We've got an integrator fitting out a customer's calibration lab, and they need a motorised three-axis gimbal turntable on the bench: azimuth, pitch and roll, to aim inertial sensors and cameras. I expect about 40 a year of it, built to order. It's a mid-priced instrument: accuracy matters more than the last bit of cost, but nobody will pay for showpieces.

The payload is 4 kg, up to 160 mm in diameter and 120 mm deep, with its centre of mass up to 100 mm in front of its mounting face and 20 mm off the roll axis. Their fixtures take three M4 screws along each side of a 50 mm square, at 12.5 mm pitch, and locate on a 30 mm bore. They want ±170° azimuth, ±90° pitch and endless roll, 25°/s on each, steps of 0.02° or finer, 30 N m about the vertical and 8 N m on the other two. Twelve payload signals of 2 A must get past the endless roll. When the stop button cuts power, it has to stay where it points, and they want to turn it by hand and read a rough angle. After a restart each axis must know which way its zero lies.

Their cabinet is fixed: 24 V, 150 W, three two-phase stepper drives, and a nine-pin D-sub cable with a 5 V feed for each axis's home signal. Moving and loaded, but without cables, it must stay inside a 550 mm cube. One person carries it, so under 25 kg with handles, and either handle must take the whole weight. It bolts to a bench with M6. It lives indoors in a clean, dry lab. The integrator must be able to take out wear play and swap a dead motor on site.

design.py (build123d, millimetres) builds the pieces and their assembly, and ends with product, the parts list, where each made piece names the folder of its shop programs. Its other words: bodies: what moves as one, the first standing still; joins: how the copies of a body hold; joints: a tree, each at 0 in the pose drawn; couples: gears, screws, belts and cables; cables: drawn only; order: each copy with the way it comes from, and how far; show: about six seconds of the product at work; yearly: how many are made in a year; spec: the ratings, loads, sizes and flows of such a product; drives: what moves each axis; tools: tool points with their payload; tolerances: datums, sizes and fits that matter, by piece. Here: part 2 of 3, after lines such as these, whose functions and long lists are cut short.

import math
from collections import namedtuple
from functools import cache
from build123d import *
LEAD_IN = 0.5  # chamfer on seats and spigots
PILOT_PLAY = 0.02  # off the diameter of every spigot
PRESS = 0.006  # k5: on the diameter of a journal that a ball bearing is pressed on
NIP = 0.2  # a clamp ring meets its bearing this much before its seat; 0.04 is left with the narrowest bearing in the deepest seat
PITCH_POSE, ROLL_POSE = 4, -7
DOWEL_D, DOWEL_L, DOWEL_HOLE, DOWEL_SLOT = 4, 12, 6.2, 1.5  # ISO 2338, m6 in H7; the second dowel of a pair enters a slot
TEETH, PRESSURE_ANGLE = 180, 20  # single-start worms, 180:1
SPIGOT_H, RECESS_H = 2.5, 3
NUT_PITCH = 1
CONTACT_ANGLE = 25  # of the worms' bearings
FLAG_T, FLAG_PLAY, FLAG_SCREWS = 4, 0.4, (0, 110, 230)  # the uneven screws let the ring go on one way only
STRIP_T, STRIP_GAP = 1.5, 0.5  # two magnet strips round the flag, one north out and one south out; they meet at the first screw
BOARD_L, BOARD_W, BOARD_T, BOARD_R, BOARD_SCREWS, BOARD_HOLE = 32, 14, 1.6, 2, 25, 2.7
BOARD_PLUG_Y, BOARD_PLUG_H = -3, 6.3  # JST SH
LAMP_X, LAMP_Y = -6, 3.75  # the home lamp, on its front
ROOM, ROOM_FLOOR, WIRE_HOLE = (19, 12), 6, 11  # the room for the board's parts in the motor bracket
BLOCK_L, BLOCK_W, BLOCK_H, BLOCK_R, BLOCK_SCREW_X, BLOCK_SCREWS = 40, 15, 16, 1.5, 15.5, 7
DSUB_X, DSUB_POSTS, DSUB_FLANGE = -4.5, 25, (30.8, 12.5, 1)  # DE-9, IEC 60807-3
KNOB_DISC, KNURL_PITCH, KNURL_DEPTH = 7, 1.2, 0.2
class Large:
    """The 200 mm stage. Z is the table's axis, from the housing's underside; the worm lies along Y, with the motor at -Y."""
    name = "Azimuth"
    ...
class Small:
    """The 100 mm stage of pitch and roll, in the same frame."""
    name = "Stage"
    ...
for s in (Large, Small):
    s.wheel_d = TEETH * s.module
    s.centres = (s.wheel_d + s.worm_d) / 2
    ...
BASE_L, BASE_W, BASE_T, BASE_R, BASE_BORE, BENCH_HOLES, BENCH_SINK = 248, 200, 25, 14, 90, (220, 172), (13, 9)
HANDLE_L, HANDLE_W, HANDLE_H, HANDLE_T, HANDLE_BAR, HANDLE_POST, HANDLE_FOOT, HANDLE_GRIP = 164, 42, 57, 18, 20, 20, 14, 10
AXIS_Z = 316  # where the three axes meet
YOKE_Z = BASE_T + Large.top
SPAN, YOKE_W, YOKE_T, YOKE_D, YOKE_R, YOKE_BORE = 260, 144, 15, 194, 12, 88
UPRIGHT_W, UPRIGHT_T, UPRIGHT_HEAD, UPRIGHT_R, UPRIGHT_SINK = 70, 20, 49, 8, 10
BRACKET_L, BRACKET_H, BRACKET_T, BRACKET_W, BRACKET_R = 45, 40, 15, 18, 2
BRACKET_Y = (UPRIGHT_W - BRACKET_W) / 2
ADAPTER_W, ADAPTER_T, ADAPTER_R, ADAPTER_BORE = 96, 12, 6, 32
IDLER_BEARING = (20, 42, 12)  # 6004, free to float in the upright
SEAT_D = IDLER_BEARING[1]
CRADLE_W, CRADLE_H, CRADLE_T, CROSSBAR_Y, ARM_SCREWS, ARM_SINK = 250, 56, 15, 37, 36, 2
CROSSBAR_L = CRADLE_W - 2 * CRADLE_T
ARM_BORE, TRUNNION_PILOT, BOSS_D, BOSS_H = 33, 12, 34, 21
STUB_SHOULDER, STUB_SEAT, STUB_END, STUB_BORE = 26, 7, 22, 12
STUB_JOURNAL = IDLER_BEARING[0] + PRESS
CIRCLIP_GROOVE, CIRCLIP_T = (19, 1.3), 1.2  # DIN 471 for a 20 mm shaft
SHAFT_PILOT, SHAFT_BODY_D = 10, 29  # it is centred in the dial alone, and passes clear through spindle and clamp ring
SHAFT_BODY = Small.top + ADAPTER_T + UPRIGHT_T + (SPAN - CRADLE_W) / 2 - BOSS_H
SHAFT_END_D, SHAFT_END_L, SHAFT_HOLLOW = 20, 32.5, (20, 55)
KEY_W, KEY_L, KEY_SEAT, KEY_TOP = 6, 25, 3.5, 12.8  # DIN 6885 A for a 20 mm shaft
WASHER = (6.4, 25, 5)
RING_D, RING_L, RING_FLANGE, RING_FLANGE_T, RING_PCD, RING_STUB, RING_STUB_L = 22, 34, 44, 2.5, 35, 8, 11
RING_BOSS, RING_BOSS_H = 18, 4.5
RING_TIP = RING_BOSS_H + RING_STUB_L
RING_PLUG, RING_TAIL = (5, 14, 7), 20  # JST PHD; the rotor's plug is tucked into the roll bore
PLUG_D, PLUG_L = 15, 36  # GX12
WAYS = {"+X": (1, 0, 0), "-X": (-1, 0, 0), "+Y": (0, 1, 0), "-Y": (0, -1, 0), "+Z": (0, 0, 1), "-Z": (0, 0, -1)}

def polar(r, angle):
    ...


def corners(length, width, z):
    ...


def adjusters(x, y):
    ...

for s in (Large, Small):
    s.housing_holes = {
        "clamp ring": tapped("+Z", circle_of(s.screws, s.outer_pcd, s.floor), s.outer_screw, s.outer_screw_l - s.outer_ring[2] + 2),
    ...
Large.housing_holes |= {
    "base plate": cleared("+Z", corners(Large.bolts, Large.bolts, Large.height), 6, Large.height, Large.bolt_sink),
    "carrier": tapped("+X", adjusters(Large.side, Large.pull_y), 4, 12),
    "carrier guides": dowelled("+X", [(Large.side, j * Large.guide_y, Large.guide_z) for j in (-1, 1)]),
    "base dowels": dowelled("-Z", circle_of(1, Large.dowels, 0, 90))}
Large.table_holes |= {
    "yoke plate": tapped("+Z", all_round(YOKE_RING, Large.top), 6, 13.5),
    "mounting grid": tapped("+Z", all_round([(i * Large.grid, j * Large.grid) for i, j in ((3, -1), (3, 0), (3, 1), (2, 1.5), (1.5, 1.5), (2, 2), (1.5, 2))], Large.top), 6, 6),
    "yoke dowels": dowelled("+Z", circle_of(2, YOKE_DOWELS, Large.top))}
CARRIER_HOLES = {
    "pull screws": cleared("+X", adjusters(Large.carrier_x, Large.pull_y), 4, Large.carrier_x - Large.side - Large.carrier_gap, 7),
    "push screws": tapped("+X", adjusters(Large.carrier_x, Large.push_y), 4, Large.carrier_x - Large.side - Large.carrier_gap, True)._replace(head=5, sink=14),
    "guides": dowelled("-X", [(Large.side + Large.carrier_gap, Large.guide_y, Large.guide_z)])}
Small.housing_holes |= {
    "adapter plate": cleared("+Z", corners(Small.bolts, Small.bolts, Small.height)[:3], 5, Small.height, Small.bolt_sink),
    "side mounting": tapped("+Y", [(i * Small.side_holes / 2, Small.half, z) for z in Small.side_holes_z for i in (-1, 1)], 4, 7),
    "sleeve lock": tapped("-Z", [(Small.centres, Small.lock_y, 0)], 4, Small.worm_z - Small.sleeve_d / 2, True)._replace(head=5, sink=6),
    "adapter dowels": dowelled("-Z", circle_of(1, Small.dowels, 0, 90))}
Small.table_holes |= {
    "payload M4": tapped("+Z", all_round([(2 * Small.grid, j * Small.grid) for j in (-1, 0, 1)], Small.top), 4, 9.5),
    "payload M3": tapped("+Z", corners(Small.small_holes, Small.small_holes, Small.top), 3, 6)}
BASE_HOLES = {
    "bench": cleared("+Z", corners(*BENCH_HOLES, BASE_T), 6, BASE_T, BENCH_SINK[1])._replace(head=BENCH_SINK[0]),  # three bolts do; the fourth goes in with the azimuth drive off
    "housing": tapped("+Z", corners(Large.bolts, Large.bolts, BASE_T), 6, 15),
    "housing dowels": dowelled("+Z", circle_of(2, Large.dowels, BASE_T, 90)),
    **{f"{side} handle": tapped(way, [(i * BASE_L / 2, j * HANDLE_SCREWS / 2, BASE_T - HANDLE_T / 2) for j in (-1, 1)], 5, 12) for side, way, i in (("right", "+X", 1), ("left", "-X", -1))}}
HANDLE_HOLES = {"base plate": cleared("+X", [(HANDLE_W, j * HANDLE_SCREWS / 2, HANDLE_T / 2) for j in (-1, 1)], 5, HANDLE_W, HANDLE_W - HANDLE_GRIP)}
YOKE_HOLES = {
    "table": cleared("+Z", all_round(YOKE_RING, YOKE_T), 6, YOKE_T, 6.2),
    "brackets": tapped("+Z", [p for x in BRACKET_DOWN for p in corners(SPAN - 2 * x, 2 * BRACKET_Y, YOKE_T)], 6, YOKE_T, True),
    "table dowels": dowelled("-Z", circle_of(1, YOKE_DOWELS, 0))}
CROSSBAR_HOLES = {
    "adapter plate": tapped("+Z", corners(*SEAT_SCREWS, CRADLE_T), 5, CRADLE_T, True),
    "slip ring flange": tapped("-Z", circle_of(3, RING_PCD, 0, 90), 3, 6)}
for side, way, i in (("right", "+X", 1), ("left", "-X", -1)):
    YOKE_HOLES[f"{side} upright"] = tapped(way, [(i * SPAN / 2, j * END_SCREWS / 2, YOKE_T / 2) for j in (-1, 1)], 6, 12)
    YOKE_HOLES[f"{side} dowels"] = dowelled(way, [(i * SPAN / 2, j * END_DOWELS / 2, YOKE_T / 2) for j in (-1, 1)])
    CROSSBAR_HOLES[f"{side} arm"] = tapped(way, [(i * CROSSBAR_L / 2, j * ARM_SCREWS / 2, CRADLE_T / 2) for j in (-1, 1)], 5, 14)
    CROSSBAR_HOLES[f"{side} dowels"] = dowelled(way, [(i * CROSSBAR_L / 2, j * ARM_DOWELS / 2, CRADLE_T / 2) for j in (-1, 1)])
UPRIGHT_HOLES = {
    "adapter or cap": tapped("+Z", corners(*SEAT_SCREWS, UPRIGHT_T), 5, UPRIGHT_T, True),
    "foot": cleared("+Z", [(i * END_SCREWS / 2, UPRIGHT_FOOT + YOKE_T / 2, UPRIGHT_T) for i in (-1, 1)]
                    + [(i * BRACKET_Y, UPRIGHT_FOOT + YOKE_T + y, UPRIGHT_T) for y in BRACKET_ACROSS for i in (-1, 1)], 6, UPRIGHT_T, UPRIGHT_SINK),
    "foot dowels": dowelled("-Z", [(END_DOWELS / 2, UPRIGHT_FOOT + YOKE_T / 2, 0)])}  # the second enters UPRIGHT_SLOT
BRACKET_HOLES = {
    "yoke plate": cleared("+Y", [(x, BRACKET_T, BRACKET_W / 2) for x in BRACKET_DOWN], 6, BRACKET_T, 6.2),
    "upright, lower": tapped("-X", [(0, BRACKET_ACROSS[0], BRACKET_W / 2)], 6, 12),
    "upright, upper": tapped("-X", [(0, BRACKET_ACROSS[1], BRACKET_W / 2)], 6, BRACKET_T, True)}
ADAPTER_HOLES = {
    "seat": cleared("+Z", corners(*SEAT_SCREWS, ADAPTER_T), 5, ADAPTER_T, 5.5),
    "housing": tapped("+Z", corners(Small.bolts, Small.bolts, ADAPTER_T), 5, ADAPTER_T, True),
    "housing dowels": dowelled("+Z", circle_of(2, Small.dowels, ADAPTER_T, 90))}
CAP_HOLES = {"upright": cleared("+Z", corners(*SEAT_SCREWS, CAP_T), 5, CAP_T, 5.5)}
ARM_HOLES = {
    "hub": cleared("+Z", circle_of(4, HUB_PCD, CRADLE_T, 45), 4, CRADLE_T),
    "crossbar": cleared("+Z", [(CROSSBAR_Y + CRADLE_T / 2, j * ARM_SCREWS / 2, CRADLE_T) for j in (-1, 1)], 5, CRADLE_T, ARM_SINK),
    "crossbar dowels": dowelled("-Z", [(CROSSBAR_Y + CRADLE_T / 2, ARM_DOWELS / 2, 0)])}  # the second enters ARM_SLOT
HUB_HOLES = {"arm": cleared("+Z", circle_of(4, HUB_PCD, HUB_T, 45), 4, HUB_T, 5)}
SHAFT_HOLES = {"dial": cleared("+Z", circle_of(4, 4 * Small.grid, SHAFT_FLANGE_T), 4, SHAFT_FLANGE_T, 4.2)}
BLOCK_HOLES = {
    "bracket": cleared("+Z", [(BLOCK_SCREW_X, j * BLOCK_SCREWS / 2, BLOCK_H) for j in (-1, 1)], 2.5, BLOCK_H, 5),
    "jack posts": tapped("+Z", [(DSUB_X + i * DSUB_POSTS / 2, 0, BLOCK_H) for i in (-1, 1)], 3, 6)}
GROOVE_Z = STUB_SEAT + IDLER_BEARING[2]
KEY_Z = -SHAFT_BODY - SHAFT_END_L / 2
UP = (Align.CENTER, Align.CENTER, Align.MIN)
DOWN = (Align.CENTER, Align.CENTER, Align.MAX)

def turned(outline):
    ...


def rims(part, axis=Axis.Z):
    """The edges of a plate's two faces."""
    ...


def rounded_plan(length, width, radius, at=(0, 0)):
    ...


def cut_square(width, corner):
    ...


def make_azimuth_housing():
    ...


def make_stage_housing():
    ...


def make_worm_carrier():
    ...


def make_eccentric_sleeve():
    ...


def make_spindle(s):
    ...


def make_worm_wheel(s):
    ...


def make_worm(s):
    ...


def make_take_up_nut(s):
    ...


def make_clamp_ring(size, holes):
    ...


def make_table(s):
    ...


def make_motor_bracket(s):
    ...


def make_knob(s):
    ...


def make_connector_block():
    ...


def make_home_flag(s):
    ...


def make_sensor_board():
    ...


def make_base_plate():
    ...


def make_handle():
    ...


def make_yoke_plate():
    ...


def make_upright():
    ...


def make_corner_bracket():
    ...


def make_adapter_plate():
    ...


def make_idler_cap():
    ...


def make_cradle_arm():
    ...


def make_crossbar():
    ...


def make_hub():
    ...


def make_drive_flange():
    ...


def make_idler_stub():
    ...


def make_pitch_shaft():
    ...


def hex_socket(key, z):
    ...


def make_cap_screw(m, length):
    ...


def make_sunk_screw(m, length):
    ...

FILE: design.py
@cache
def make_button_screw(m, length):
    with BuildPart() as screw:  # ISO 7380
        revolve(turned([(0, -length), (m, -length, 0.12 * m), (m, 0), (1.88 * m, 0), (1.88 * m, 0.56 * m), (0, 0.56 * m)]), Axis.Z)
        fillet(screw.edges().group_by(Axis.Z)[-1], 0.5 * m)
        extrude(hex_socket(0.6 * m, 0.56 * m), -0.4 * m, mode=Mode.SUBTRACT)
    return screw.part


@cache
def make_set_screw(m, length):
    with BuildPart() as screw:  # ISO 4026
        revolve(turned([(0, -length), (m, -length, 0.12 * m), (m, 0), (0, 0)]), Axis.Z)
        extrude(hex_socket(m / 2, 0), -0.39 * length, mode=Mode.SUBTRACT)
    return screw.part


@cache
def make_pin(d, length, edge):
    with BuildPart() as pin:
        Cylinder(d / 2, length, align=UP)
        chamfer(rims(pin), edge)
    return pin.part


@cache
def make_bearing_ring(size, outer, share=0.32, contact_angle=0):
    """One ring of a bearing; with a contact angle, the inner ring thrusts toward +Z. The rolling elements and shields are not drawn"""
    inside, outside, width = size
    low, high = (inside + share * (outside - inside) + k * width * math.tan(math.radians(contact_angle)) for k in (1, -1))
    outline = [(low + 0.1, 0), (outside, 0, 0.3), (outside, width, 0.3), (high + 0.1, width)] if outer else [(inside, 0, 0.3), (low, 0), (high, width), (inside, width, 0.3)]
    with BuildPart() as ring:
        revolve(turned(outline), Axis.Z)
    return ring.part


@cache
def make_magnet_strip(s):
    with BuildPart() as strip:
        with BuildSketch():
            Circle(s.flag_d / 2 + STRIP_T)
            Circle(s.flag_d / 2, mode=Mode.SUBTRACT)
            with Locations((0, STRIP_GAP / 2)):
                Rectangle(2 * s.flag_d, s.flag_d, align=(Align.CENTER, Align.MIN), mode=Mode.INTERSECT)
        extrude(amount=FLAG_T)
    return strip.part


def make_nema23_stator():
    s = Large
    with BuildPart() as stator:
        extrude(rounded_plan(s.motor_w, s.motor_w, 4), -s.motor_flange)
        with BuildSketch():
            Rectangle(s.motor_w, s.motor_w)
            with GridLocations(s.motor_w, s.motor_w, 2, 2):
                RectangleRounded(21, 21, 5, mode=Mode.SUBTRACT)
            chamfer([v for v in vertices() if max(abs(v.X), abs(v.Y)) > s.motor_w / 2 - 1], 1.5)
        extrude(amount=-s.motor_l)
        Cylinder((s.pilot_d - 0.04) / 2, 1.6, align=UP)
        with Locations(Plane((-s.motor_w / 2, 0, 8 - s.motor_l), z_dir=WAYS["-X"])):
            Cone(5.5, 4, 3, align=UP)  # the lead's grommet
        with GridLocations(s.motor_holes, s.motor_holes, 2, 2):
            Hole(2.5, s.motor_flange)
        with Locations((0, 0, -9)):
            Cylinder(0.31 * s.motor_w + 0.2, s.motor_l - 18, align=DOWN, mode=Mode.SUBTRACT)
        Hole(s.shaft_d / 2 + 0.02)
    return stator.part


def make_nema17_stator():
    s = Small
    with BuildPart() as stator:
        extrude(Pos(Z=-s.motor_cap) * cut_square(s.motor_w, 6), 2 * s.motor_cap - s.motor_l)
        Hole(0.31 * s.motor_w + 0.2)
    return stator.part


def make_nema17_front_cap():
    s = Small
    with BuildPart() as cap:
        extrude(cut_square(s.motor_w, 4), -s.motor_cap)
        Cylinder((s.pilot_d - 0.04) / 2, 2, align=UP)
        with GridLocations(s.motor_holes, s.motor_holes, 2, 2):
            Hole(1.5, 5.5)
        Hole(s.shaft_d / 2 + 0.02)
    return cap.part


def make_nema17_rear_cap():
    s, back = Small, Plane((0, 0, -Small.motor_l), z_dir=WAYS["-Z"])
    with BuildPart() as cap:
        extrude(Pos(Z=-s.motor_l) * cut_square(s.motor_w, 4), s.motor_cap)
        chamfer(cap.edges().group_by(Axis.Z)[0], LEAD_IN)
        with Locations(Plane((0, s.motor_w / 2, s.motor_cap / 2 - s.motor_l), z_dir=WAYS["+Y"])):
            Cylinder(3.5, 2, align=UP)  # the lead's grommet
        with Locations(back), GridLocations(s.motor_holes, s.motor_holes, 2, 2):  # the heads of the tie screws
            Cylinder(3.3, 2.5, align=DOWN, mode=Mode.SUBTRACT)
            Cone(2.8, 2.3, 2.5, align=DOWN)
            Box(3, 0.7, 1.2, align=DOWN, mode=Mode.SUBTRACT)
            Box(0.7, 3, 1.2, align=DOWN, mode=Mode.SUBTRACT)
        Hole(s.shaft_d / 2 + 0.02, s.motor_l)
    return cap.part


def make_rotor(s):
    tail = -s.motor_l - s.knob_gap - s.knob_bore
    shaft, drum = s.shaft_d - 0.01, 0.62 * s.motor_w
    with BuildPart() as rotor:
        revolve(turned([(0, tail), (shaft, tail, 0.3), (shaft, 9.1 - s.motor_l), (drum, 9.1 - s.motor_l), (drum, -9.1), (shaft, -9.1), (shaft, s.shaft_l, 0.3), (0, s.shaft_l)]), Axis.Z)
        with Locations((s.flat, 0, tail)):
            Box(1, s.shaft_d, s.knob_bore, align=(Align.MIN, Align.CENTER, Align.MIN), mode=Mode.SUBTRACT)  # flat for the knob's set screw
    return rotor.part


def make_coupling(s):
    r, length, jaw = s.coupling_d / 2, s.coupling_l, s.coupling_l / 3
    with BuildPart() as coupling:
        Cylinder(r, length, align=DOWN)
        chamfer(rims(coupling), 1)
        with BuildSketch(Plane.XY.offset(-length / 2)):  # the gap round the flexing element
            Circle(r)
            Circle(r - 3, mode=Mode.SUBTRACT)
        extrude(amount=1, both=True, mode=Mode.SUBTRACT)
        for z, inward, turn in ((-jaw / 2, -1, 0), (jaw / 2 - length, 1, 270)):  # an L-shaped slit and a clamp screw in each hub
            with Locations(Location((0, 0, z), (0, 0, turn))):
                Box(r, 1, jaw, align=(Align.MAX, Align.CENTER, Align.CENTER), mode=Mode.SUBTRACT)
                with Locations((0, 0, inward * jaw / 2)):
                    Box(2 * r, r, 0.6, align=(Align.CENTER, Align.MAX, Align.CENTER), mode=Mode.SUBTRACT)
                with Locations(Plane((-0.6 * r, -0.3 * r, 0), z_dir=WAYS["-Y"])):
                    Cylinder(3, r, align=UP, mode=Mode.SUBTRACT)
                    add(make_cap_screw(3, 8))
        CounterBoreHole(s.shaft_d / 2, s.worm_bearing[0] / 2, s.coupling_y - s.worm_end + 1, length)
    return coupling.part


def d_shape(length, width, radius):
    lean = width * math.tan(math.radians(10))
    with BuildSketch() as shape:
        Polygon((lean - length / 2, -width / 2), (length / 2 - lean, -width / 2), (length / 2, width / 2), (-length / 2, width / 2), align=None, rotation=180)
        fillet(shape.vertices(), radius)
    return shape.sketch


DSUB_PINS = [(2.77 * k, -1.42) for k in (-2, -1, 0, 1, 2)] + [(2.77 * k, 1.42) for k in (-1.5, -0.5, 0.5, 1.5)]  # pins 5 to 1, then 9 to 6
DSUB_CUPS = -8


def make_dsub():
    length, width, t = DSUB_FLANGE
    with BuildPart() as plug:
        extrude(rounded_plan(length, width, 1), t)
        extrude(d_shape(18.7, 9.2, 2.8), t + 6)
        extrude(Pos(Z=t + 0.5) * d_shape(17.7, 8.3, 2.4), 6, mode=Mode.SUBTRACT)
        extrude(d_shape(19.6, 10.6, 3), -4)
        with Locations(*[(x, y, DSUB_CUPS) for x, y in DSUB_PINS]):
            Cylinder(0.5, t + 5.5 - DSUB_CUPS, align=UP)
        with GridLocations(DSUB_POSTS, 0, 2, 1):
            Hole(1.6)
    return plug.part


def make_jack_post():
    with BuildPart() as post:
        extrude(hex_socket(4.75, 0), 5)
        Cylinder(1.5, 6, align=DOWN)
        with Locations((0, 0, 5)):
            Hole(1.4, 4)
    return post.part


def make_sensor_plug():
    with BuildPart() as plug:
        Box(5, 2.9, 4.3, align=UP)
        Box(4, 2, BOARD_PLUG_H, align=UP)
    return plug.part


def make_light_pipe(s):
    with BuildPart() as pipe:  # its slanted end turns the lamp's light up the sight hole
        with Locations((0, 0, -s.sight_d / 2)):
            Cylinder((s.sight_d - PILOT_PLAY) / 2, s.pipe_l, align=UP)
        split(bisect_by=Plane.XY.rotated((0, -45, 0)))
    return pipe.part


def make_motor_plug():
    with BuildPart() as plug:
        revolve(turned([(0, 0), (9, 0, 1), (9, 8), (12, 10), (12, PLUG_L - 12), (PLUG_D, PLUG_L - 12, 0.5), (PLUG_D, PLUG_L - 4, 0.5), (9, PLUG_L - 4), (9, PLUG_L), (0, PLUG_L)]), Axis.Z)
        with Locations((0, 0, PLUG_L)):
            with PolarLocations(2.5, 4, 45):
                Hole(0.5, 4)
            with Locations((4.5, 0)):
                Hole(0.8, 4)  # key
    return plug.part


def make_ring_plug():
    with BuildPart() as plug:
        Box(*RING_PLUG, align=UP)
        with Locations((RING_PLUG[0] / 2, 0, RING_PLUG[2])):
            Box(1.2, 3, 4, align=DOWN)  # key
        with Locations((0, 0, RING_PLUG[2])), GridLocations(2, 2, 2, 6):
            Hole(0.4, 4)
    return plug.part


def make_slip_ring():
    with BuildPart() as ring:
        Cylinder(RING_D / 2, RING_L, align=DOWN)
        Cylinder(RING_FLANGE / 2, RING_FLANGE_T, align=UP)
        Cylinder(RING_BOSS / 2, RING_BOSS_H, align=UP)
        Cylinder(RING_STUB / 2 + 0.02, RING_BOSS_H, align=UP, mode=Mode.SUBTRACT)  # the rotor's seat
        with PolarLocations(RING_PCD / 2, 3):
            Hole(1.75)
    return ring.part


def make_key():
    with BuildPart() as key:
        with BuildSketch(Plane.YZ):
            SlotOverall(KEY_L, KEY_W, rotation=90)
        extrude(amount=KEY_W)
    return key.part


def make_circlip():
    with BuildPart() as clip:
        with BuildSketch():
            with Locations((-0.6, 0)):
                Circle(11.5)
            with Locations((11.3, -2.8), (11.3, 2.8)):
                Circle(2.1)
                Circle(1, mode=Mode.SUBTRACT)
            Circle(CIRCLIP_GROOVE[0] / 2, mode=Mode.SUBTRACT)
            Rectangle(15, 1.6, align=(Align.MIN, Align.CENTER), mode=Mode.SUBTRACT)
        extrude(amount=CIRCLIP_T)
    return clip.part


# ---------------------------------------------------------------- places
class Stage:
    """Where the parts of one stage stand. fixed and moving name its two bodies; count is its number among the stages of its size."""

    def __init__(self, axis, size, number, count, place, angle, fixed, moving):
        s = self.size = size
        self.axis, self.number, self.count, self.place, self.fixed, self.moving = axis, number, count, place, fixed, moving
        self.table = place * Rot(Z=angle)
        self.worm_line = place * Location((s.centres, 0, s.worm_z), (-90, 0, 0))
        self.worm = self.worm_line * Rot(Z=-TEETH * angle)
        self.motor = self.worm_line * Pos(Z=s.motor_y)
        self.knob = self.worm * Pos(Z=s.motor_y - s.motor_l - s.knob_gap)
        self.knob_screw = self.knob * Location((s.flat + 4, 0, (KNOB_DISC - s.knob_l) / 2), (0, 90, 0))
        self.worm_bearings = [self.worm_line * Location((0, 0, z), (turn, 0, 0)) for z, turn in ((s.far, 0), (s.near, 180))]
        self.outer_ring = place * Pos(Z=s.bearing_top)
        self.inner_ring = self.table * Location((0, 0, s.bearing_z), (180, 0, 0))
        self.flag = self.table * Rot(Z=s.flag_angle) * Pos(Z=s.wheel_top)
        self.magnets = [self.flag * Rot(Z=turn) for turn in (0, 180)]
        self.board, self.block = (place * Location((s.block_x, y, s.block_z), (90, 0, 0)) for y in (s.board_y + BOARD_T, s.motor_y))
        self.pipe = place * Pos(s.block_x, s.sight_y, s.block_z + LAMP_Y) * Rot(Z=math.degrees(math.atan2(s.sight_y - s.board_y, -LAMP_X)))
        self.dsub = self.block * Pos(DSUB_X, 0, BLOCK_H)
        self.adapter = place * Pos(Z=-ADAPTER_T)


def frame(origin, x, z):
    return Plane(origin, x_dir=WAYS[x], z_dir=WAYS[z]).location


def seats(places, *patterns):
    """Where the screws of hole patterns bear, or their dowels begin, on each placed copy of a piece."""
    return [place * Plane(p, z_dir=WAYS[h.way]).location * Pos(Z=-DOWEL_L / 2 if h.reamed else -h.sink) for place in places for h in patterns for p in h.points]


ORIGIN = Location()
YOKE = Pos(Z=YOKE_Z)
CRADLE = Location((0, 0, AXIS_Z), (-PITCH_POSE, 0, 0))
AZIMUTH = Stage("azimuth", Large, 1, 1, Pos(Z=BASE_T), 0, "base", "yoke")
PITCH = Stage("pitch", Small, 2, 1, frame((-SPAN / 2 - UPRIGHT_T - ADAPTER_T, 0, AXIS_Z), "-Y", "-X"), PITCH_POSE, "yoke", "cradle")
ROLL = Stage("roll", Small, 3, 2, CRADLE * frame((0, CROSSBAR_Y - ADAPTER_T, 0), "-X", "-Y"), ROLL_POSE, "cradle", "payload table")
STAGES, SMALL_STAGES = (AZIMUTH, PITCH, ROLL), (PITCH, ROLL)
HANDLES = [Rot(Z=turn) * Pos(BASE_L / 2, 0, BASE_T - HANDLE_T) for turn in (180, 0)]
UPRIGHTS = [Rot(Z=turn) * frame((SPAN / 2, 0, AXIS_Z), "+Y", "+X") for turn in (180, 0)]
BRACKETS = [Rot(Z=turn) * frame((-SPAN / 2, j * BRACKET_Y + BRACKET_W / 2, YOKE_Z + YOKE_T), "+X", "-Y") for turn in (0, 180) for j in (-1, 1)]
ARMS = [CRADLE * frame((i * CROSSBAR_L / 2, 0, 0), "+Y", way) for i, way in ((-1, "-X"), (1, "+X"))]
HUBS = [arm * Rot(X=180) for arm in ARMS]
CROSSBAR = CRADLE * frame((0, CROSSBAR_Y + CRADLE_T, 0), "+X", "-Y")
CAP = UPRIGHTS[1] * Pos(Z=UPRIGHT_T)
STUB = ARMS[1] * Pos(Z=CRADLE_T)
PITCH_DIAL = PITCH.table * Rot(Z=180)  # brings its zero to the index on top
SHAFT = PITCH.table * Pos(Z=Small.top)
DRIVE_FLANGE = SHAFT * Pos(Z=-SHAFT_BODY - BOSS_H)
END_WASHER = DRIVE_FLANGE * Location((0, 0, -TRUNNION_PILOT), (180, 0, 0))
SLIP_RING = CROSSBAR * Pos(Z=-RING_FLANGE_T) * Rot(Z=90)
RING_PLUGS = [SLIP_RING * Pos(Z=-RING_L - RING_TAIL) * Rot(X=180), SLIP_RING * Pos(Z=RING_TIP + RING_TAIL)]
MOTOR_PLUGS = [frame((x, y, PLUG_D / 2), "+X", "-Y") for x, y in ((178, -300), (-222, -300), (-244, -300))]

if __name__ == "__main__":
    handle, upright, corner_bracket, adapter_plate, cradle_arm, hub = make_handle(), make_upright(), make_corner_bracket(), make_adapter_plate(), make_cradle_arm(), make_hub()
    housing, sleeve, spindle, wheel, worm = make_stage_housing(), make_eccentric_sleeve(), make_spindle(Small), make_worm_wheel(Small), make_worm(Small)
    nut, table, motor_bracket, knob = make_take_up_nut(Small), make_table(Small), make_motor_bracket(Small), make_knob(Small)
    outer_ring, inner_ring = make_clamp_ring(Small.outer_ring, Small.outer_ring_holes), make_clamp_ring(Small.inner_ring, Small.inner_ring_holes)
    stator, front_cap, rear_cap, rotor, coupling = make_nema17_stator(), make_nema17_front_cap(), make_nema17_rear_cap(), make_rotor(Small), make_coupling(Small)
    block, flag, board, pipe, dsub, post = make_connector_block(), make_home_flag(Small), make_sensor_board(), make_light_pipe(Small), make_dsub(), make_jack_post()
    sensor_plug, motor_plug, ring_plug, dowel = make_sensor_plug(), make_motor_plug(), make_ring_plug(), make_pin(DOWEL_D, DOWEL_L, 0.4)
    assembly = Compound(children=[
        ORIGIN * make_base_plate(),  # Base plate-1
        *[place * handle for place in HANDLES],  # Handle
        *[place * make_cap_screw(5, 20) for place in seats(HANDLES, HANDLE_HOLES["base plate"])],  # Handle screw
        *[place * dowel for place in seats([ORIGIN], BASE_HOLES["housing dowels"])],  # Base dowel

        AZIMUTH.place * make_azimuth_housing(),  # Azimuth housing-1
        *[place * make_cap_screw(6, 30) for place in seats([AZIMUTH.place], Large.housing_holes["base plate"])],  # Azimuth housing screw
        AZIMUTH.place * Pos(Z=Large.bearing_z) * make_bearing_ring(Large.bearing, True, 0.5),  # Azimuth main bearing outer-1
        AZIMUTH.place * Pos(Z=Large.bearing_z) * make_bearing_ring(Large.bearing, False, 0.5),  # Azimuth main bearing inner-1
        AZIMUTH.outer_ring * make_clamp_ring(Large.outer_ring, Large.outer_ring_holes),  # Azimuth outer clamp ring-1
        *[place * make_sunk_screw(Large.outer_screw, Large.outer_screw_l) for place in seats([AZIMUTH.outer_ring], Large.outer_ring_holes["housing"])],  # Azimuth outer ring screw
        AZIMUTH.inner_ring * make_clamp_ring(Large.inner_ring, Large.inner_ring_holes),  # Azimuth inner clamp ring-1
        *[place * make_sunk_screw(Large.inner_screw, Large.inner_screw_l) for place in seats([AZIMUTH.inner_ring], Large.inner_ring_holes["spindle"])],  # Azimuth inner ring screw
        AZIMUTH.table * make_spindle(Large),  # Azimuth spindle-1
        AZIMUTH.table * Pos(Z=Large.worm_z) * make_worm_wheel(Large),  # Azimuth worm wheel-1
        *[place * make_cap_screw(Large.wheel_screw, Large.wheel_screw_l) for place in seats([AZIMUTH.table], Large.spindle_holes["wheel"])],  # Azimuth wheel screw
        AZIMUTH.table * make_table(Large),  # Azimuth table-1
        *[place * make_cap_screw(Large.table_screw, Large.table_screw_l) for place in seats([AZIMUTH.table], Large.table_holes["spindle"])],  # Azimuth table screw
        AZIMUTH.place * make_worm_carrier(),  # Azimuth worm carrier-1
        *[place * dowel for place in seats([AZIMUTH.place], Large.housing_holes["carrier guides"])],  # Carrier dowel
        *[place * make_cap_screw(4, 25) for place in seats([AZIMUTH.place], CARRIER_HOLES["pull screws"])],  # Carrier pull screw
        *[AZIMUTH.place * frame(p, "+Y", "+X") * make_set_screw(4, 8) for p in adjusters(Large.side + 8, Large.push_y)],  # Carrier push screw
        AZIMUTH.worm * make_worm(Large),  # Azimuth worm-1
        *[place * make_bearing_ring(Large.worm_bearing, True, 0.5, CONTACT_ANGLE) for place in AZIMUTH.worm_bearings],  # Azimuth worm bearing outer
        *[place * make_bearing_ring(Large.worm_bearing, False, 0.5, CONTACT_ANGLE) for place in AZIMUTH.worm_bearings],  # Azimuth worm bearing inner
        AZIMUTH.worm_line * Pos(Z=Large.mouth) * make_take_up_nut(Large),  # Azimuth take-up nut-1
        AZIMUTH.worm * Pos(Z=Large.coupling_y) * make_coupling(Large),  # Azimuth coupling-1
        AZIMUTH.place * make_motor_bracket(Large),  # Azimuth motor bracket-1
        *[place * make_cap_screw(Large.bracket_screw, Large.bracket_screw_l) for place in seats([AZIMUTH.place], Large.bracket_holes["housing"])],  # Azimuth bracket screw
        AZIMUTH.motor * make_nema23_stator(),  # Azimuth motor stator-1
        AZIMUTH.worm * Pos(Z=Large.motor_y) * make_rotor(Large),  # Azimuth motor rotor-1
        *[AZIMUTH.motor * frame(p, "+X", "-Z") * make_cap_screw(4, 16) for p in corners(Large.motor_holes, Large.motor_holes, -Large.motor_flange)],  # Azimuth motor screw
        AZIMUTH.knob * make_knob(Large),  # Azimuth knob-1

        YOKE * make_yoke_plate(),  # Yoke plate-1
        *[place * make_cap_screw(6, 20) for place in seats([YOKE], YOKE_HOLES["table"])],  # Yoke screw
        *[place * dowel for place in seats([AZIMUTH.table], Large.table_holes["yoke dowels"]) + seats([YOKE], YOKE_HOLES["left dowels"], YOKE_HOLES["right dowels"])],  # Yoke dowel
        *[place * corner_bracket for place in BRACKETS],  # Corner bracket
        *[place * make_cap_screw(6, 20) for place in seats(BRACKETS, BRACKET_HOLES["yoke plate"])],  # Corner bracket screw
        *[place * upright for place in UPRIGHTS],  # Upright
        *[place * make_cap_screw(6, 20) for place in seats(UPRIGHTS, UPRIGHT_HOLES["foot"])],  # Upright screw
        CAP * make_idler_cap(),  # Idler cap-1
        *[place * make_cap_screw(5, 20) for place in seats([CAP], CAP_HOLES["upright"])],  # Idler cap screw
        STUB * Pos(Z=STUB_SEAT) * make_bearing_ring(IDLER_BEARING, True),  # Idler bearing outer-1
        STUB * Pos(Z=STUB_SEAT) * make_bearing_ring(IDLER_BEARING, False),  # Idler bearing inner-1
        STUB * Pos(Z=GROOVE_Z) * make_circlip(),  # Circlip-1
        STUB * make_idler_stub(),  # Idler stub-1

        SHAFT * make_pitch_shaft(),  # Pitch shaft-1
        *[place * make_cap_screw(4, 12) for place in seats([SHAFT], SHAFT_HOLES["dial"])],  # Pitch shaft screw
        SHAFT * Pos(SHAFT_END_D / 2 - KEY_SEAT, 0, KEY_Z) * make_key(),  # Parallel key-1
        DRIVE_FLANGE * make_drive_flange(),  # Drive flange-1
        END_WASHER * make_clamp_ring(WASHER, {}),  # Shaft end washer-1
        END_WASHER * Pos(Z=WASHER[2]) * make_cap_screw(6, 16),  # Shaft end screw-1
        *[place * cradle_arm for place in ARMS],  # Cradle arm
        *[place * make_cap_screw(5, 25) for place in seats(ARMS, ARM_HOLES["crossbar"])],  # Arm screw
        *[place * dowel for place in seats([CROSSBAR], CROSSBAR_HOLES["left dowels"], CROSSBAR_HOLES["right dowels"])],  # Arm dowel
        *[place * hub for place in HUBS],  # Hub
        *[place * make_cap_screw(4, 22) for place in seats(HUBS, HUB_HOLES["arm"])],  # Hub screw
        CROSSBAR * make_crossbar(),  # Crossbar-1

        *[at.adapter * adapter_plate for at in SMALL_STAGES],  # Adapter plate
        *[place * make_cap_screw(5, 20) for place in seats([PITCH.adapter, ROLL.adapter], ADAPTER_HOLES["seat"])],  # Adapter screw
        *[place * dowel for place in seats([PITCH.adapter, ROLL.adapter], ADAPTER_HOLES["housing dowels"])],  # Adapter dowel
        *[at.place * housing for at in SMALL_STAGES],  # Stage housing
        *[place * make_cap_screw(5, 20) for place in seats([PITCH.place, ROLL.place], Small.housing_holes["adapter plate"])],  # Stage housing screw
        *[at.place * Pos(Z=Small.bearing_z) * make_bearing_ring(Small.bearing, True, 0.5) for at in SMALL_STAGES],  # Stage main bearing outer
        *[at.place * Pos(Z=Small.bearing_z) * make_bearing_ring(Small.bearing, False, 0.5) for at in SMALL_STAGES],  # Stage main bearing inner
        *[at.outer_ring * outer_ring for at in SMALL_STAGES],  # Stage outer clamp ring
        *[place * make_sunk_screw(Small.outer_screw, Small.outer_screw_l) for place in seats([PITCH.outer_ring, ROLL.outer_ring], Small.outer_ring_holes["housing"])],  # Stage outer ring screw
        *[at.inner_ring * inner_ring for at in SMALL_STAGES],  # Stage inner clamp ring
        *[place * make_cap_screw(Small.inner_screw, Small.inner_screw_l) for place in seats([PITCH.inner_ring, ROLL.inner_ring], Small.inner_ring_holes["spindle"])],  # Stage inner ring screw
        *[at.table * spindle for at in SMALL_STAGES],  # Stage spindle
        *[at.table * Pos(Z=Small.worm_z) * wheel for at in SMALL_STAGES],  # Stage worm wheel
        *[place * make_cap_screw(Small.wheel_screw, Small.wheel_screw_l) for place in seats([PITCH.table, ROLL.table], Small.spindle_holes["wheel"])],  # Stage wheel screw
        *[place * table for place in (PITCH_DIAL, ROLL.table)],  # Stage table
        *[place * make_cap_screw(Small.table_screw, Small.table_screw_l) for place in seats([PITCH.table, ROLL.table], Small.table_holes["spindle"])],  # Stage table screw
        *[at.worm_line * Pos(Y=Small.eccentric) * sleeve for at in SMALL_STAGES],  # Stage worm carrier
        *[at.place * frame((Small.centres, Small.lock_y, Small.worm_z - Small.eccentric - Small.lock_groove[0] / 2 - 8), "+X", "-Z") * make_set_screw(4, 8) for at in SMALL_STAGES],  # Carrier lock screw
        *[at.worm * worm for at in SMALL_STAGES],  # Stage worm
        *[place * make_bearing_ring(Small.worm_bearing, True, 0.5, CONTACT_ANGLE) for at in SMALL_STAGES for place in at.worm_bearings],  # Stage worm bearing outer
        *[place * make_bearing_ring(Small.worm_bearing, False, 0.5, CONTACT_ANGLE) for at in SMALL_STAGES for place in at.worm_bearings],  # Stage worm bearing inner
        *[at.worm_line * Pos(Z=Small.mouth) * nut for at in SMALL_STAGES],  # Stage take-up nut
        *[at.worm * Pos(Z=Small.coupling_y) * coupling for at in SMALL_STAGES],  # Stage coupling
        *[at.place * motor_bracket for at in SMALL_STAGES],  # Stage motor bracket
        *[place * make_cap_screw(Small.bracket_screw, Small.bracket_screw_l) for place in seats([PITCH.place, ROLL.place], Small.bracket_holes["housing"])],  # Stage bracket screw
        *[at.motor * stator for at in SMALL_STAGES],  # Stage motor stator
        *[at.motor * front_cap for at in SMALL_STAGES],  # Stage motor front cap
        *[at.motor * rear_cap for at in SMALL_STAGES],  # Stage motor rear cap
        *[at.worm * Pos(Z=Small.motor_y) * rotor for at in SMALL_STAGES],  # Stage motor rotor
        *[place * make_sunk_screw(3, 8) for place in seats([PITCH.place, ROLL.place], Small.bracket_holes["motor"])],  # Stage motor screw
        *[at.knob * knob for at in SMALL_STAGES],  # Stage knob

        *[at.knob_screw * make_set_screw(3, 4) for at in STAGES],  # Knob set screw
        AZIMUTH.flag * make_home_flag(Large),  # Azimuth home flag-1
        *[place * make_magnet_strip(Large) for place in AZIMUTH.magnets],  # Azimuth home magnet
        *[at.flag * flag for at in SMALL_STAGES],  # Stage home flag
        *[place * make_magnet_strip(Small) for at in SMALL_STAGES for place in at.magnets],  # Stage home magnet
        *[place * make_cap_screw(2, 8) for at in STAGES for place in seats([at.flag], at.size.flag_holes["wheel"])],  # Flag screw
        *[at.board * board for at in STAGES],  # Home sensor board
        *[at.board * frame((i * BOARD_SCREWS / 2, 0, 0), "+X", "-Z") * make_button_screw(2.5, 6) for at in STAGES for i in (-1, 1)],  # Board screw
        *[place * dowel for at in STAGES for place in seats([at.place], at.size.bracket_holes["housing dowels"])],  # Bracket dowel
        *[at.board * Pos(0, BOARD_PLUG_Y, BOARD_T) * sensor_plug for at in STAGES],  # Board connector
        AZIMUTH.pipe * make_light_pipe(Large),  # Azimuth light pipe-1
        *[at.pipe * pipe for at in SMALL_STAGES],  # Stage light pipe
        *[at.block * block for at in STAGES],  # Connector block
        *[place * make_cap_screw(2.5, 16) for place in seats([at.block for at in STAGES], BLOCK_HOLES["bracket"])],  # Block screw
        *[at.dsub * dsub for at in STAGES],  # D-sub plug
        *[at.dsub * Location((i * DSUB_POSTS / 2, 0, DSUB_FLANGE[2]), (0, 0, 30)) * post for at in STAGES for i in (-1, 1)],  # Jack post
        *[place * motor_plug for place in MOTOR_PLUGS],  # Lead plug
        SLIP_RING * make_slip_ring(),  # Slip ring-1
        SLIP_RING * make_pin(RING_STUB, RING_TIP, 0.3),  # Slip ring rotor-1
        *[place * ring_plug for place in RING_PLUGS],  # Slip ring plug
        *[place * Pos(Z=RING_FLANGE_T) * make_cap_screw(3, 8) for place in seats([CROSSBAR], CROSSBAR_HOLES["slip ring flange"])],  # Slip ring screw
    ])

# ---------------------------------------------------------------- pieces
def made(material, finish, *names, **more):
    return {name: {"folder": name.lower().replace(" ", "_").replace("-", "_"), "material": material, "finish": finish, **more} for name in names}


def bought(what, *names, **more):
    return {name: {"bought": what, **more} for name in names}


def thread(male, d, pitch, start, end):
    return {"male": male, "d": d, "pitch": pitch, "from": list(start), "to": list(end)}


ALUMINIUM, ANODISED, BLACKENED = "aluminium 6061-T6", "black anodised", "blackened steel"
NEMA23 = "NEMA 23 stepper motor 57 x 98, 1.8 deg, 24 V 2.8 A, 2 N m, double shaft"
NEMA17 = "NEMA 17 stepper motor 42 x 56, 1.8 deg, 24 V 1.7 A, 0.55 N m, double shaft"
CAPSULE = "capsule slip ring 22 mm with flange, 12 circuits of 2 A"
STRIP = "bonded NdFeB magnet strip 4 x 1.5, 0.5 T through its thickness"
PIECES = {
    **made(ALUMINIUM, ANODISED, "Base plate", "Handle", "Azimuth housing", "Azimuth table", "Azimuth motor bracket", "Azimuth knob", "Yoke plate", "Corner bracket", "Upright",
           "Idler cap", "Cradle arm", "Hub", "Crossbar", "Adapter plate", "Stage housing", "Stage table", "Stage motor bracket", "Stage knob", "Connector block"),
    **made(ALUMINIUM, ANODISED, "Azimuth worm carrier",
           threads=[thread(False, Large.nut_d, NUT_PITCH, *[(Large.centres, y, Large.worm_z) for y in (Large.mouth, Large.mouth + Large.nut_thread + 2 * NUT_PITCH)])]),
    **made("brass C360", "brass", "Stage worm carrier",
           threads=[thread(False, Small.nut_d, NUT_PITCH, *[(0, -Small.eccentric, z) for z in (Small.mouth, Small.mouth + Small.nut_thread + 2 * NUT_PITCH)])]),

    **made("steel C45", BLACKENED, "Azimuth take-up nut", threads=[thread(True, Large.nut_d, NUT_PITCH, (0, 0, 0), (0, 0, Large.nut_thread))]),
    **made("steel C45", BLACKENED, "Stage take-up nut", threads=[thread(True, Small.nut_d, NUT_PITCH, (0, 0, 0), (0, 0, Small.nut_thread))]),
    **made("steel C45", BLACKENED, "Pitch shaft", "Drive flange", "Idler stub", "Azimuth spindle", "Stage spindle"),
    **made("mild steel S235", BLACKENED, "Azimuth outer clamp ring", "Azimuth inner clamp ring", "Stage outer clamp ring", "Stage inner clamp ring", "Azimuth home flag", "Stage home flag"),
    **made("phosphor bronze", "bronze", "Azimuth worm wheel", "Stage worm wheel"),
    **made("alloy steel 42CrMo4", "steel", "Azimuth worm", "Stage worm"),
    **made("FR4", "green plastic", "Home sensor board"),
    **bought("crossed roller bearing RB11012 110 x 135 x 12, preloaded and sealed", "Azimuth main bearing outer", "Azimuth main bearing inner", finish="steel", grams=200),
    **bought("crossed roller bearing RB4010 40 x 65 x 10, preloaded and sealed", "Stage main bearing outer", "Stage main bearing inner", finish="steel", grams=80),
    **bought("angular contact ball bearing 719/8 AC 8 x 19 x 6, 25 deg", "Azimuth worm bearing outer", "Azimuth worm bearing inner", finish="steel", material="steel", grams=3.5),
    **bought("angular contact ball bearing 719/5 AC 5 x 13 x 4, 25 deg", "Stage worm bearing outer", "Stage worm bearing inner", finish="steel", material="steel", grams=1.1),
    **bought("BEARING 6004", "Idler bearing outer", "Idler bearing inner"),
    **bought(NEMA23, "Azimuth motor stator", finish="black paint", material="steel", grams=900),
    **bought(NEMA23, "Azimuth motor rotor", finish="steel", material="steel", grams=400),
    **bought(NEMA17, "Stage motor stator", finish="black paint", material="steel", grams=270),
    **bought(NEMA17, "Stage motor rotor", finish="steel", material="steel", grams=110),
    **bought(NEMA17, "Stage motor rear cap", finish="aluminium", material="aluminium", grams=30),
    **bought(NEMA17, "Stage motor front cap", finish="aluminium", material="aluminium", grams=30,
             threads=[thread(False, 3, 0.5, (x, y, 0), (x, y, -5.5)) for x, y, _ in corners(Small.motor_holes, Small.motor_holes, 0)]),
    **bought("flexible clamp coupling 30 x 30, bores 8 and 6.35", "Azimuth coupling", finish="aluminium", material="aluminium", grams=50),
    **bought("flexible clamp coupling 25 x 24, bores 5 and 5", "Stage coupling", finish="aluminium", material="aluminium", grams=28),
    **bought("D-sub DE-9 male connector, solder cups", "D-sub plug", finish="nickel", material="steel", grams=6),
    **bought("D-sub jack post M3 x 6", "Jack post", finish="brass", material="brass", grams=1, threads=[thread(True, 3, 0.5, (0, 0, 0), (0, 0, -6))]),
    **bought("JST SH 3-pin connector, header with keyed plug", "Board connector", finish="white plastic", grams=0.3),  # one piece here; only the header is soldered
    **bought("acrylic light pipe 4 x 20, 45 deg end", "Azimuth light pipe", finish="clear", material="acrylic", grams=0.15),
    **bought("acrylic light pipe 2.5 x 5.5, 45 deg end", "Stage light pipe", finish="clear", material="acrylic", grams=0.03),
    **bought("GX12 4-pin keyed cable plug, 5 A", "Lead plug", finish="nickel", grams=14),
    **bought(CAPSULE, "Slip ring", finish="black plastic", material="ABS", grams=34),
    **bought(CAPSULE, "Slip ring rotor", finish="grey plastic", material="ABS", grams=1),
    **bought("JST PHD 12-pin keyed cable plug", "Slip ring plug", finish="white plastic", grams=1),  # held only by its leads
    **bought(f"{STRIP}, 278 long", "Azimuth home magnet", finish="dark grey plastic", grams=8.5),
    **bought(f"{STRIP}, 138 long", "Stage home magnet", finish="dark grey plastic", grams=4.2),
    **bought("parallel key DIN 6885 A 6 x 6 x 25", "Parallel key", finish="steel", material="steel", grams=7),
    **bought("circlip DIN 471 20 x 1.2", "Circlip", finish=BLACKENED, material="spring steel", grams=1.3, flexible=True),
    **bought("hardened thick washer 6.4 x 25 x 5", "Shaft end washer", finish=BLACKENED, material="steel", grams=7),
    **bought("ISO2338 4x12", "Base dowel", "Carrier dowel", "Yoke dowel", "Arm dowel", "Adapter dowel", "Bracket dowel"),
    **bought("ISO4762 M6x30", "Azimuth housing screw"),
    **bought("ISO4762 M6x20", "Azimuth table screw", "Azimuth bracket screw"),
    **bought("ISO4762 M6x20", "Yoke screw", "Corner bracket screw", "Upright screw", finish="stainless steel"),
    **bought("ISO4762 M6x16", "Shaft end screw"),
    **bought("ISO4762 M5x25", "Arm screw"),
    **bought("ISO4762 M5x20", "Handle screw", "Stage housing screw", "Idler cap screw", "Adapter screw"),
    **bought("ISO4762 M4x25", "Carrier pull screw"),
    **bought("ISO4762 M4x22", "Hub screw"),
    **bought("ISO4762 M4x16", "Stage bracket screw", "Azimuth motor screw"),
    **bought("ISO4762 M4x14", "Stage table screw", finish="stainless steel"),
    **bought("ISO4762 M4x12", "Azimuth wheel screw", "Pitch shaft screw"),
    **bought("ISO4762 M3x8", "Stage wheel screw", "Slip ring screw"),
    **bought("ISO4762 M2.5x16", "Block screw"),
    **bought("ISO4762 M2.5x8", "Stage inner ring screw"),
    **bought("ISO7380 M2.5x6", "Board screw"),
    **bought("ISO4762 M2x8", "Flag screw"),
    **bought("ISO10642 M4x12", "Azimuth outer ring screw"),
    **bought("ISO10642 M3x10", "Azimuth inner ring screw"),
    **bought("ISO10642 M3x8", "Stage outer ring screw", "Stage motor screw"),
    **bought("ISO4026 M4x8", "Carrier push screw", "Carrier lock screw"),
    **bought("ISO4026 M3x4", "Knob set screw"),
}


# ---------------------------------------------------------------- bodies, joins and order of assembly
def copies(name, count=1, lot=1):
    """The lot-th set of count copies of a piece."""
    return [f"{name}-{(lot - 1) * count + k + 1}" for k in range(count)]


def own(at, name, count=1):
    """One stage's copies of a piece, whether all three stages share it or only those of its size."""
    return copies(name, count, at.number) if name in PIECES else copies(f"{at.size.name} {name}", count, at.count)


def point(place, *xyz):
    return [round(v, 3) for v in (place * Pos(*xyz)).position]


def towards(place, way):
    return [round(v, 6) for v in (place * Pos(*WAYS[way])).position - place.position]


def put(names, way=None, travel=40, place=ORIGIN, **more):
    return {"put": names, "from": towards(place, way), "travel": travel, **more} if way else {"put": names}


def motor_case(at):
    return own(at, "motor stator") + (own(at, "motor front cap") + own(at, "motor rear cap") if at.size is Small else [])


def stage_order(at):
    """The steps that build one stage."""
    s, n = at.size, at.size.screws

    def step(names, way, travel=40, **more):
        return put(names, way, travel, at.place, **more)

    def unit(name, steps, way, travel, **more):
        return [{"group": f"{at.axis} {name}", "steps": steps}, step([f"@{at.axis} {name}"], way, travel, **more)]

    far, near = ([outer, inner] for outer, inner in zip(own(at, "worm bearing outer", 2), own(at, "worm bearing inner", 2)))
    worm, nut = [put(own(at, "worm")), step(near, "-Y", 60)], step(own(at, "take-up nut"), "-Y", 50)
    flag = [put(own(at, "home flag")), *[put([strip], "+Y", s.flag_d, place) for strip, place in zip(own(at, "home magnet", 2), at.magnets)]]
    spindle = [put(own(at, "spindle")), step(own(at, "worm wheel"), "-Z"), step(own(at, "wheel screw", n), "+Z"), *unit("flag", flag, "+Z", 20), step(own(at, "Flag screw", 3), "+Z")]
    drive = [put(own(at, "motor bracket")), step(own(at, "Bracket dowel", 2), "+Y"), step(own(at, "light pipe"), "+Z"),
             step(own(at, "Connector block"), "-Y"), step(own(at, "Block screw", 2), "-Y"), step(own(at, "D-sub plug"), "-Y"), step(own(at, "Jack post", 2), "-Y"),
             *unit("sensor", [put(own(at, "Home sensor board")), step(own(at, "Board connector"), "-Y", 10)], "+Y", 30), step(own(at, "Board screw", 2), "+Y"),
             step(motor_case(at) + own(at, "motor rotor"), "-Y"), step(own(at, "motor screw", 4), "-Y" if s is Large else "+Y", s.motor_l + 20),
             step(own(at, "knob"), "-Y"), put(own(at, "Knob set screw"), "+Z", 20, at.knob_screw)]
    steps = [put(own(at, "housing")), step(own(at, "main bearing outer") + own(at, "main bearing inner"), "+Z", 60),
             step(own(at, "outer clamp ring"), "+Z", 60), step(own(at, "outer ring screw", n), "+Z", 60)]
    wheel = [*unit("spindle", spindle, "+Z", 60), step(own(at, "inner clamp ring"), "-Z"), step(own(at, "inner ring screw", n), "-Z")]
    if s is Small:  # the sleeve goes in before the wheel; the worm is then screwed through the throat, and its end slides into the far bearing
        steps += [*unit("carrier", [put(own(at, "worm carrier")), step(far, "-Y", 70)], "-Y", 90), step(copies("Carrier lock screw", 1, at.count), "-Z"), *wheel,
                  *unit("worm", worm, "-Y", 65, lead=s.lead, at=point(at.worm_line, 0, 0, 0)), nut]
    else:
        carrier = [put(own(at, "worm carrier")), *unit("worm", [*worm, step(far, "+Y")], "-Y", 110), nut]
        steps += [*wheel, step(copies("Carrier dowel", 2), "+X"), *unit("carrier", carrier, "+X", 40), step(copies("Carrier push screw", 4), "+X"), step(copies("Carrier pull screw", 4), "+X")]
    return steps + [step(own(at, "table"), "+Z"), step(own(at, "table screw", 4), "+Z", 60),
                    step(own(at, "coupling"), "-Y"), *unit("drive", drive, "-Y", 50), step(own(at, "bracket screw", len(s.bracket_screws)), "-Y", 130)]


BODIES = {
    "base": ["Base plate-1"],
    "yoke": ["Yoke plate-1", *copies("Yoke screw", 8), *copies("Yoke dowel", 6), *copies("Corner bracket", 4), *copies("Corner bracket screw", 8), *copies("Upright", 2),
             *copies("Upright screw", 12), "Idler cap-1", *copies("Idler cap screw", 4), "Idler bearing outer-1"],
    "cradle": ["Crossbar-1", *copies("Cradle arm", 2), *copies("Arm screw", 4), *copies("Arm dowel", 4), *copies("Hub", 2), *copies("Hub screw", 8), "Idler stub-1", "Idler bearing inner-1",
               "Slip ring-1", "Slip ring rotor-1", *copies("Slip ring screw", 3), *copies("Slip ring plug", 2), "Circlip-1", "Pitch shaft-1", *copies("Pitch shaft screw", 4), "Parallel key-1", "Drive flange-1", "Shaft end washer-1", "Shaft end screw-1"],
    "payload table": []}
# The dowels have no join: each is a transition fit, shut in between two blind holes.
JOINS = [["Idler bearing inner-1", "Idler stub-1", "press"],
         ["Shaft end screw-1", "Pitch shaft-1", "glue"]]  # medium thread lock, as on every set screw and every screw inside a stage
for at in STAGES:
    n = at.size.screws
    fixed = {"housing": 1, "main bearing outer": 1, "outer clamp ring": 1, "outer ring screw": n, "worm carrier": 1, "worm bearing outer": 2, "take-up nut": 1, "motor bracket": 1,
             "bracket screw": len(at.size.bracket_screws), "motor screw": 4, "Home sensor board": 1, "Board screw": 2, "Board connector": 1, "Connector block": 1, "Block screw": 2,
             "D-sub plug": 1, "Jack post": 2, "Bracket dowel": 2, "light pipe": 1}
    moving = {"table": 1, "table screw": 4, "spindle": 1, "main bearing inner": 1, "inner clamp ring": 1, "inner ring screw": n, "worm wheel": 1, "wheel screw": n,
              "home flag": 1, "Flag screw": 3, "home magnet": 2}
    spinning = {"worm": 1, "worm bearing inner": 2, "coupling": 1, "motor rotor": 1, "knob": 1, "Knob set screw": 1}
    for body, parts in ((at.fixed, fixed), (at.moving, moving), (f"{at.axis} worm", spinning)):
        BODIES.setdefault(body, []).extend(copy for name, count in parts.items() for copy in own(at, name, count))
    BODIES[at.fixed] += motor_case(at)
    JOINS += [[ring, *own(at, "worm"), "press"] for ring, fit in zip(own(at, "worm bearing inner", 2), (at.size.far_fit, PRESS)) if fit > 0]
    JOINS += [[strip, *own(at, "home flag"), "glue"] for strip in own(at, "home magnet", 2)]
    JOINS += [[*own(at, first), *own(at, second), how] for first, second, how in
              (("coupling", "worm", "clamp"), ("coupling", "motor rotor", "clamp"), ("light pipe", "motor bracket", "glue"), ("Board connector", "Home sensor board", "solder"))]
    JOINS += [[*own(at, "take-up nut"), *own(at, "worm carrier"), "glue"]]  # thread lock, which keeps the bearings' preload
for at in SMALL_STAGES:
    BODIES[at.fixed] += [copy for name, count in (("Adapter plate", 1), ("Adapter screw", 4), ("Adapter dowel", 2), ("Stage housing screw", 3), ("Carrier lock screw", 1))
                         for copy in copies(name, count, at.count)]


def mount_stage(at):
    """The steps that put a small stage on its adapter plate."""
    return [*[put(copies(name, count, at.count), "+Z", 40, at.place) for name, count in (("Adapter plate", 1), ("Adapter screw", 4), ("Adapter dowel", 2))],
            {"group": f"{at.axis} stage", "steps": stage_order(at)}, put([f"@{at.axis} stage"], "+Z", 80, at.place), put(copies("Stage housing screw", 3, at.count), "+Z", 70, at.place)]


def fit_arm(k, trunnion):
    """The steps that put one arm, with its trunnion and hub, on the crossbar."""
    arm = ARMS[k - 1]
    return [{"group": f"arm {k}", "steps": [put([f"Cradle arm-{k}"]), put([trunnion], "+Z", 30, arm), put([f"Hub-{k}"], "-Z", 20, arm), put(copies("Hub screw", 4, k), "-Z", 40, arm)]},
            put(copies("Arm dowel", 2, k), "+Z", 20, arm), put([f"@arm {k}"], "+Z", 30, arm), put(copies("Arm screw", 2, k), "+Z", 50, arm)]


def fit_upright(k):
    """The steps that set one upright on its two dowels; its brackets are drawn against it before they are screwed down."""
    upright, screws = UPRIGHTS[k - 1], copies("Upright screw", 6, k)
    return [put([f"Upright-{k}"], "+Z", 40, upright), put(screws[:2], "+Z", 40, upright), put(copies("Corner bracket", 2, k), "+Z"),
            put(screws[2:], "+Z", 40, upright), put(copies("Corner bracket screw", 4, k), "+Z", 60)]


ORDER = [
    put(["Base plate-1"]), put(copies("Base dowel", 2), "+Z"),
    put(["Handle-1"], "-X"), put(copies("Handle screw", 2, 1), "-X", 60), put(["Handle-2"], "+X"), put(copies("Handle screw", 2, 2), "+X", 60),
    {"group": "azimuth stage", "steps": stage_order(AZIMUTH)}, put(["@azimuth stage"], "+Z"), put(copies("Azimuth housing screw", 4), "+Z", 100),
    put(copies("Yoke dowel", 2), "+Z"), {"group": "yoke plate", "steps": [put(["Yoke plate-1"]), put(copies("Yoke dowel", 2, 2), "-X"), put(copies("Yoke dowel", 2, 3), "+X")]},
    put(["@yoke plate"], "+Z"), put(copies("Yoke screw", 8), "+Z"), *fit_upright(1), *mount_stage(PITCH),
    {"group": "pitch shaft", "steps": [put(["Pitch shaft-1"]), put(["Parallel key-1"], "+X", 30, SHAFT)]}, put(["@pitch shaft"], "-X", 110), put(copies("Pitch shaft screw", 4), "-X"),
    {"group": "cradle", "steps": [put(["Crossbar-1"]), *fit_arm(1, "Drive flange-1"), *fit_arm(2, "Idler stub-1"),
                                  put(["Idler bearing outer-1", "Idler bearing inner-1"], "+X"), put(["Circlip-1"], "+X", 20)]},
    put(["@cradle"], "+X", 60), put(["Shaft end washer-1"], "+X"), put(["Shaft end screw-1"], "+X"),
    *fit_upright(2), put(["Idler cap-1"], "+X"), put(copies("Idler cap screw", 4), "+X"),
    *mount_stage(ROLL),
    {"group": "slip ring", "steps": [put(["Slip ring-1", "Slip ring rotor-1"]), put(["Slip ring plug-1"], "-Z", 20, SLIP_RING), put(["Slip ring plug-2"], "+Z", 20, SLIP_RING)]},
    put(["@slip ring"], "-Z", 90, CROSSBAR), put(copies("Slip ring screw", 3), "-Z", 60, CROSSBAR), put(copies("Lead plug", 3), "+Z")]


# ---------------------------------------------------------------- cables
def cable(d, finish, *stops):
    """A cable through (body, point) stops; at each it heads from the stop before to the stop after."""
    at = [Vector(*p) for _, p in stops]
    headings = [sum(((b - a).normalized() for a, b in zip(near, near[1:])), Vector()).normalized() for near in (at[max(k - 1, 0):k + 2] for k in range(len(at)))]
    return {"d": d, "finish": finish, "through": [[body, list(p), [round(v, 3) for v in heading]] for (body, p), heading in zip(stops, headings)]}


def on(body, *points, place=ORIGIN):
    return [(body, point(place, *p)) for p in points]


LEAD_D, WRAP = 4.5, "#c9ced8 plastic"  # four 0.5 mm2 cores in clear spiral wrap
FLOOR = LEAD_D / 2 + 0.1
GROMMET_23 = (-Large.motor_w / 2 - 3, 0, 8 - Large.motor_l)
GROMMET_17 = (0, Small.motor_w / 2 + 2, Small.motor_cap / 2 - Small.motor_l)
INTO_PLUG = [on("base", (0, 0, -15), (0, 0, 0), place=plug) for plug in MOTOR_PLUGS]
MOTOR_LEADS = [  # each is 1.5 m long and slides loose on the bench, which gives azimuth and pitch their slack; drawn shorter
    cable(LEAD_D, WRAP, *on("base", (0, 0, 0), (-15, 0, 0), place=AZIMUTH.motor * Pos(*GROMMET_23)),
          *on("base", (20, -212, 44), (5, -218, 22), (24, -225, 4), (70, -222, FLOOR), (127, -223, FLOOR), (166, -252, FLOOR)), *INTO_PLUG[0]),
    cable(LEAD_D, WRAP, *on("yoke", (0, 0, 0), (0, 6, -8), place=PITCH.motor * Pos(*GROMMET_17)), *on("yoke", (-151, -56, 166), (-148, -58, 144), (-140, -54, 116)),
          *on("base", (-137, -50, 66), (-142, -40, 22), (-152, -50, 3.5), (-166, -62, FLOOR), (-190, -84, FLOOR), (-209, -120, FLOOR), (-217, -152, FLOOR), (-203, -200, FLOOR), (-219, -245, FLOOR)),
          *INTO_PLUG[1]),
    cable(LEAD_D, WRAP, *on("cradle", (0, 0, 0), (0, 8, 6), place=ROLL.motor * Pos(*GROMMET_17)), *on("cradle", (-45, 49, 407), (-30, 55, 389), (-12, 65, 367), (-24, 73, 331)),
          *on("yoke", (-50, 100, 220)), *on("base", (-80, 124, 55), (-116, 114, 4), (-143, 75, FLOOR), (-148, 8, FLOOR), (-161, -46, FLOOR), (-194, -80, FLOOR), (-214, -118, FLOOR),
                                           (-222, -152, FLOOR), (-208, -200, FLOOR), (-232, -245, FLOOR)), *INTO_PLUG[2])]
SENSOR_LEADS = [  # made up with the D-sub, and plugged in before the board is screwed to the bracket; the 20 mm of slack is not drawn
    cable(0.8, f"{colour} plastic", *on(at.fixed, (k - 1, BOARD_PLUG_Y, BOARD_T + BOARD_PLUG_H), (k - 1, BOARD_PLUG_Y, BOARD_T + BOARD_PLUG_H + 0.5),
                                        (DSUB_X / 2 + 1.2 * k - 0.5, -1.4, BOARD_T + at.size.board_pad + at.size.bracket_t - ROOM_FLOOR + 1), place=at.board),
          *on(at.fixed, (*DSUB_PINS[k + 2], DSUB_CUPS - 3), (*DSUB_PINS[k + 2], DSUB_CUPS), place=at.dsub))
    for at in STAGES for k, colour in enumerate(("yellow", "black", "red"))]
RING_LEADS = []  # drawn shorter
for side, start, first_colour in ((-1, -RING_L, "#1f9bc8"), (1, RING_TIP, "#c8c832")):
    for k, colour in enumerate((first_colour, "white", "red", "grey", "orange", "white")):
        u, v, end = 2 * (k % 2) - 1, 2 * (k // 2) - 2, start + side * RING_TAIL
        RING_LEADS.append(cable(1.5, f"{colour} plastic", *on("cradle", (u, v, start), (u, v, start + 5 * side), (u, 2 * k - 5, end - 5 * side), (u, 2 * k - 5, end), place=SLIP_RING)))


# ---------------------------------------------------------------- tolerances
def fit(d, at, size, position=None):
    """A round seat: its diameter, a point on its axis, its ISO 286 class, and the zone that holds its axis."""
    return {"at": list(at), "d": d, "size": size, **({"position": position} if position else {})}


def level(*at):
    """A plane face, finished in one set-up with the face that it is measured from."""
    return {"at": list(at), "place": 0.02}


def pins(*patterns):
    """The dowel holes among hole patterns."""
    return [fit(DOWEL_D, Vector(*p) - Vector(*WAYS[h.way]) * DOWEL_HOLE / 2, "H7", 0.04) for holes in patterns for h in holes.values() if h.reamed for p in h.points]


TRUNNION_FIT = fit(ARM_BORE - PILOT_PLAY, (0, 0, -TRUNNION_PILOT / 2), "h7")
SPIGOT_FIT = fit(SEAT_D - PILOT_PLAY, (0, 0, -1), "h7")
FITS = {
    "Base plate": pins(BASE_HOLES),
    "Yoke plate": pins(YOKE_HOLES),
    "Upright": [fit(SEAT_D, (0, 0, UPRIGHT_T / 2), "H7", 0.03), *pins(UPRIGHT_HOLES)],
    "Adapter plate": [SPIGOT_FIT, *pins(ADAPTER_HOLES)],
    "Idler cap": [SPIGOT_FIT],
    "Crossbar": [fit(SEAT_D, (0, 0, CRADLE_T - RECESS_H / 2), "H7"), *pins(CROSSBAR_HOLES)],
    "Cradle arm": [fit(ARM_BORE, (0, 0, CRADLE_T / 2), "H7", 0.03), *pins(ARM_HOLES)],
    "Hub": [fit(ARM_BORE - PILOT_PLAY, (0, 0, -1), "h8")],
    "Drive flange": [TRUNNION_FIT, fit(SHAFT_END_D, (0, 0, 0), "H7")],
    "Idler stub": [TRUNNION_FIT, fit(STUB_JOURNAL, (0, 0, GROOVE_Z - 2), "js6")],
    "Pitch shaft": [fit(Small.bore - PILOT_PLAY, (0, 0, -SHAFT_PILOT / 2), "h7"), fit(SHAFT_END_D - PILOT_PLAY, (0, 0, KEY_Z), "h7")],
    "Azimuth worm carrier": [fit(Large.worm_bearing[1], (Large.centres, Large.near - 1, Large.worm_z), "H7", 0.04), *pins(CARRIER_HOLES)],
    "Stage worm carrier": [fit(Small.worm_bearing[1], (0, -Small.eccentric, Small.near - 1), "H7", 0.04), fit(Small.sleeve_d - PILOT_PLAY, (0, 0, Small.nut_y), "h7")],
    "Stage housing": [fit(Small.sleeve_d, (Small.centres, Small.nut_y, Small.worm_z - Small.eccentric), "H7", 0.04)],
    "Stage spindle": [fit(Small.bore, (0, 0, Small.worm_z), "H8")],
    "Stage table": [fit(Small.bore, (0, 0, Small.top - 3), "H7")]}
for s in (Large, Small):
    seat, spigot_seat, inner_r, outer_r = (0, 0, s.bearing_top - 2), (0, 0, s.flange_top + 1), s.bearing[0] / 2, s.bearing[1] / 2
    for name, features in {
            "housing": [fit(s.bearing[1], seat, "H7"), level(outer_r - 1, 0, s.bearing_z), level(*polar(outer_r + 3, 20), s.floor), *pins(s.housing_holes)],
            "spindle": [fit(s.bearing[0], seat, "h6"), fit(s.shoulder_d - PILOT_PLAY, (0, 0, s.worm_z), "h6"), fit(s.spigot_d - PILOT_PLAY, spigot_seat, "h6"),
                        level(*polar(inner_r - 2, 20), s.bearing_z + NIP), level(inner_r + 2, 0, s.bearing_top), level(s.shoulder_d / 2 + 2, 0, s.wheel_top)],
            "worm wheel": [fit(s.shoulder_d, (0, 0, 0), "H7")],
            "worm": [fit(s.journal, (0, 0, s.near - 2), "js5"), fit(s.far_journal, (0, 0, s.far + 2), "js5")],
            "motor bracket": [fit(s.pilot_d, (s.centres, s.motor_y + 2, s.worm_z), "H8", 0.04), *pins(s.bracket_holes)],
            "table": [fit(s.spigot_d, spigot_seat, "H8")]}.items():
        FITS.setdefault(f"{s.name} {name}", []).extend(features)
TOLERANCES = {piece: {"general": "ISO 2768-mK", "features": features} for piece, features in FITS.items()}

product = {
    "name": "Three-axis worm-driven gimbal turntable",
    "yearly": 40,
    "pieces": PIECES,
    "bodies": BODIES,
    "joins": JOINS,
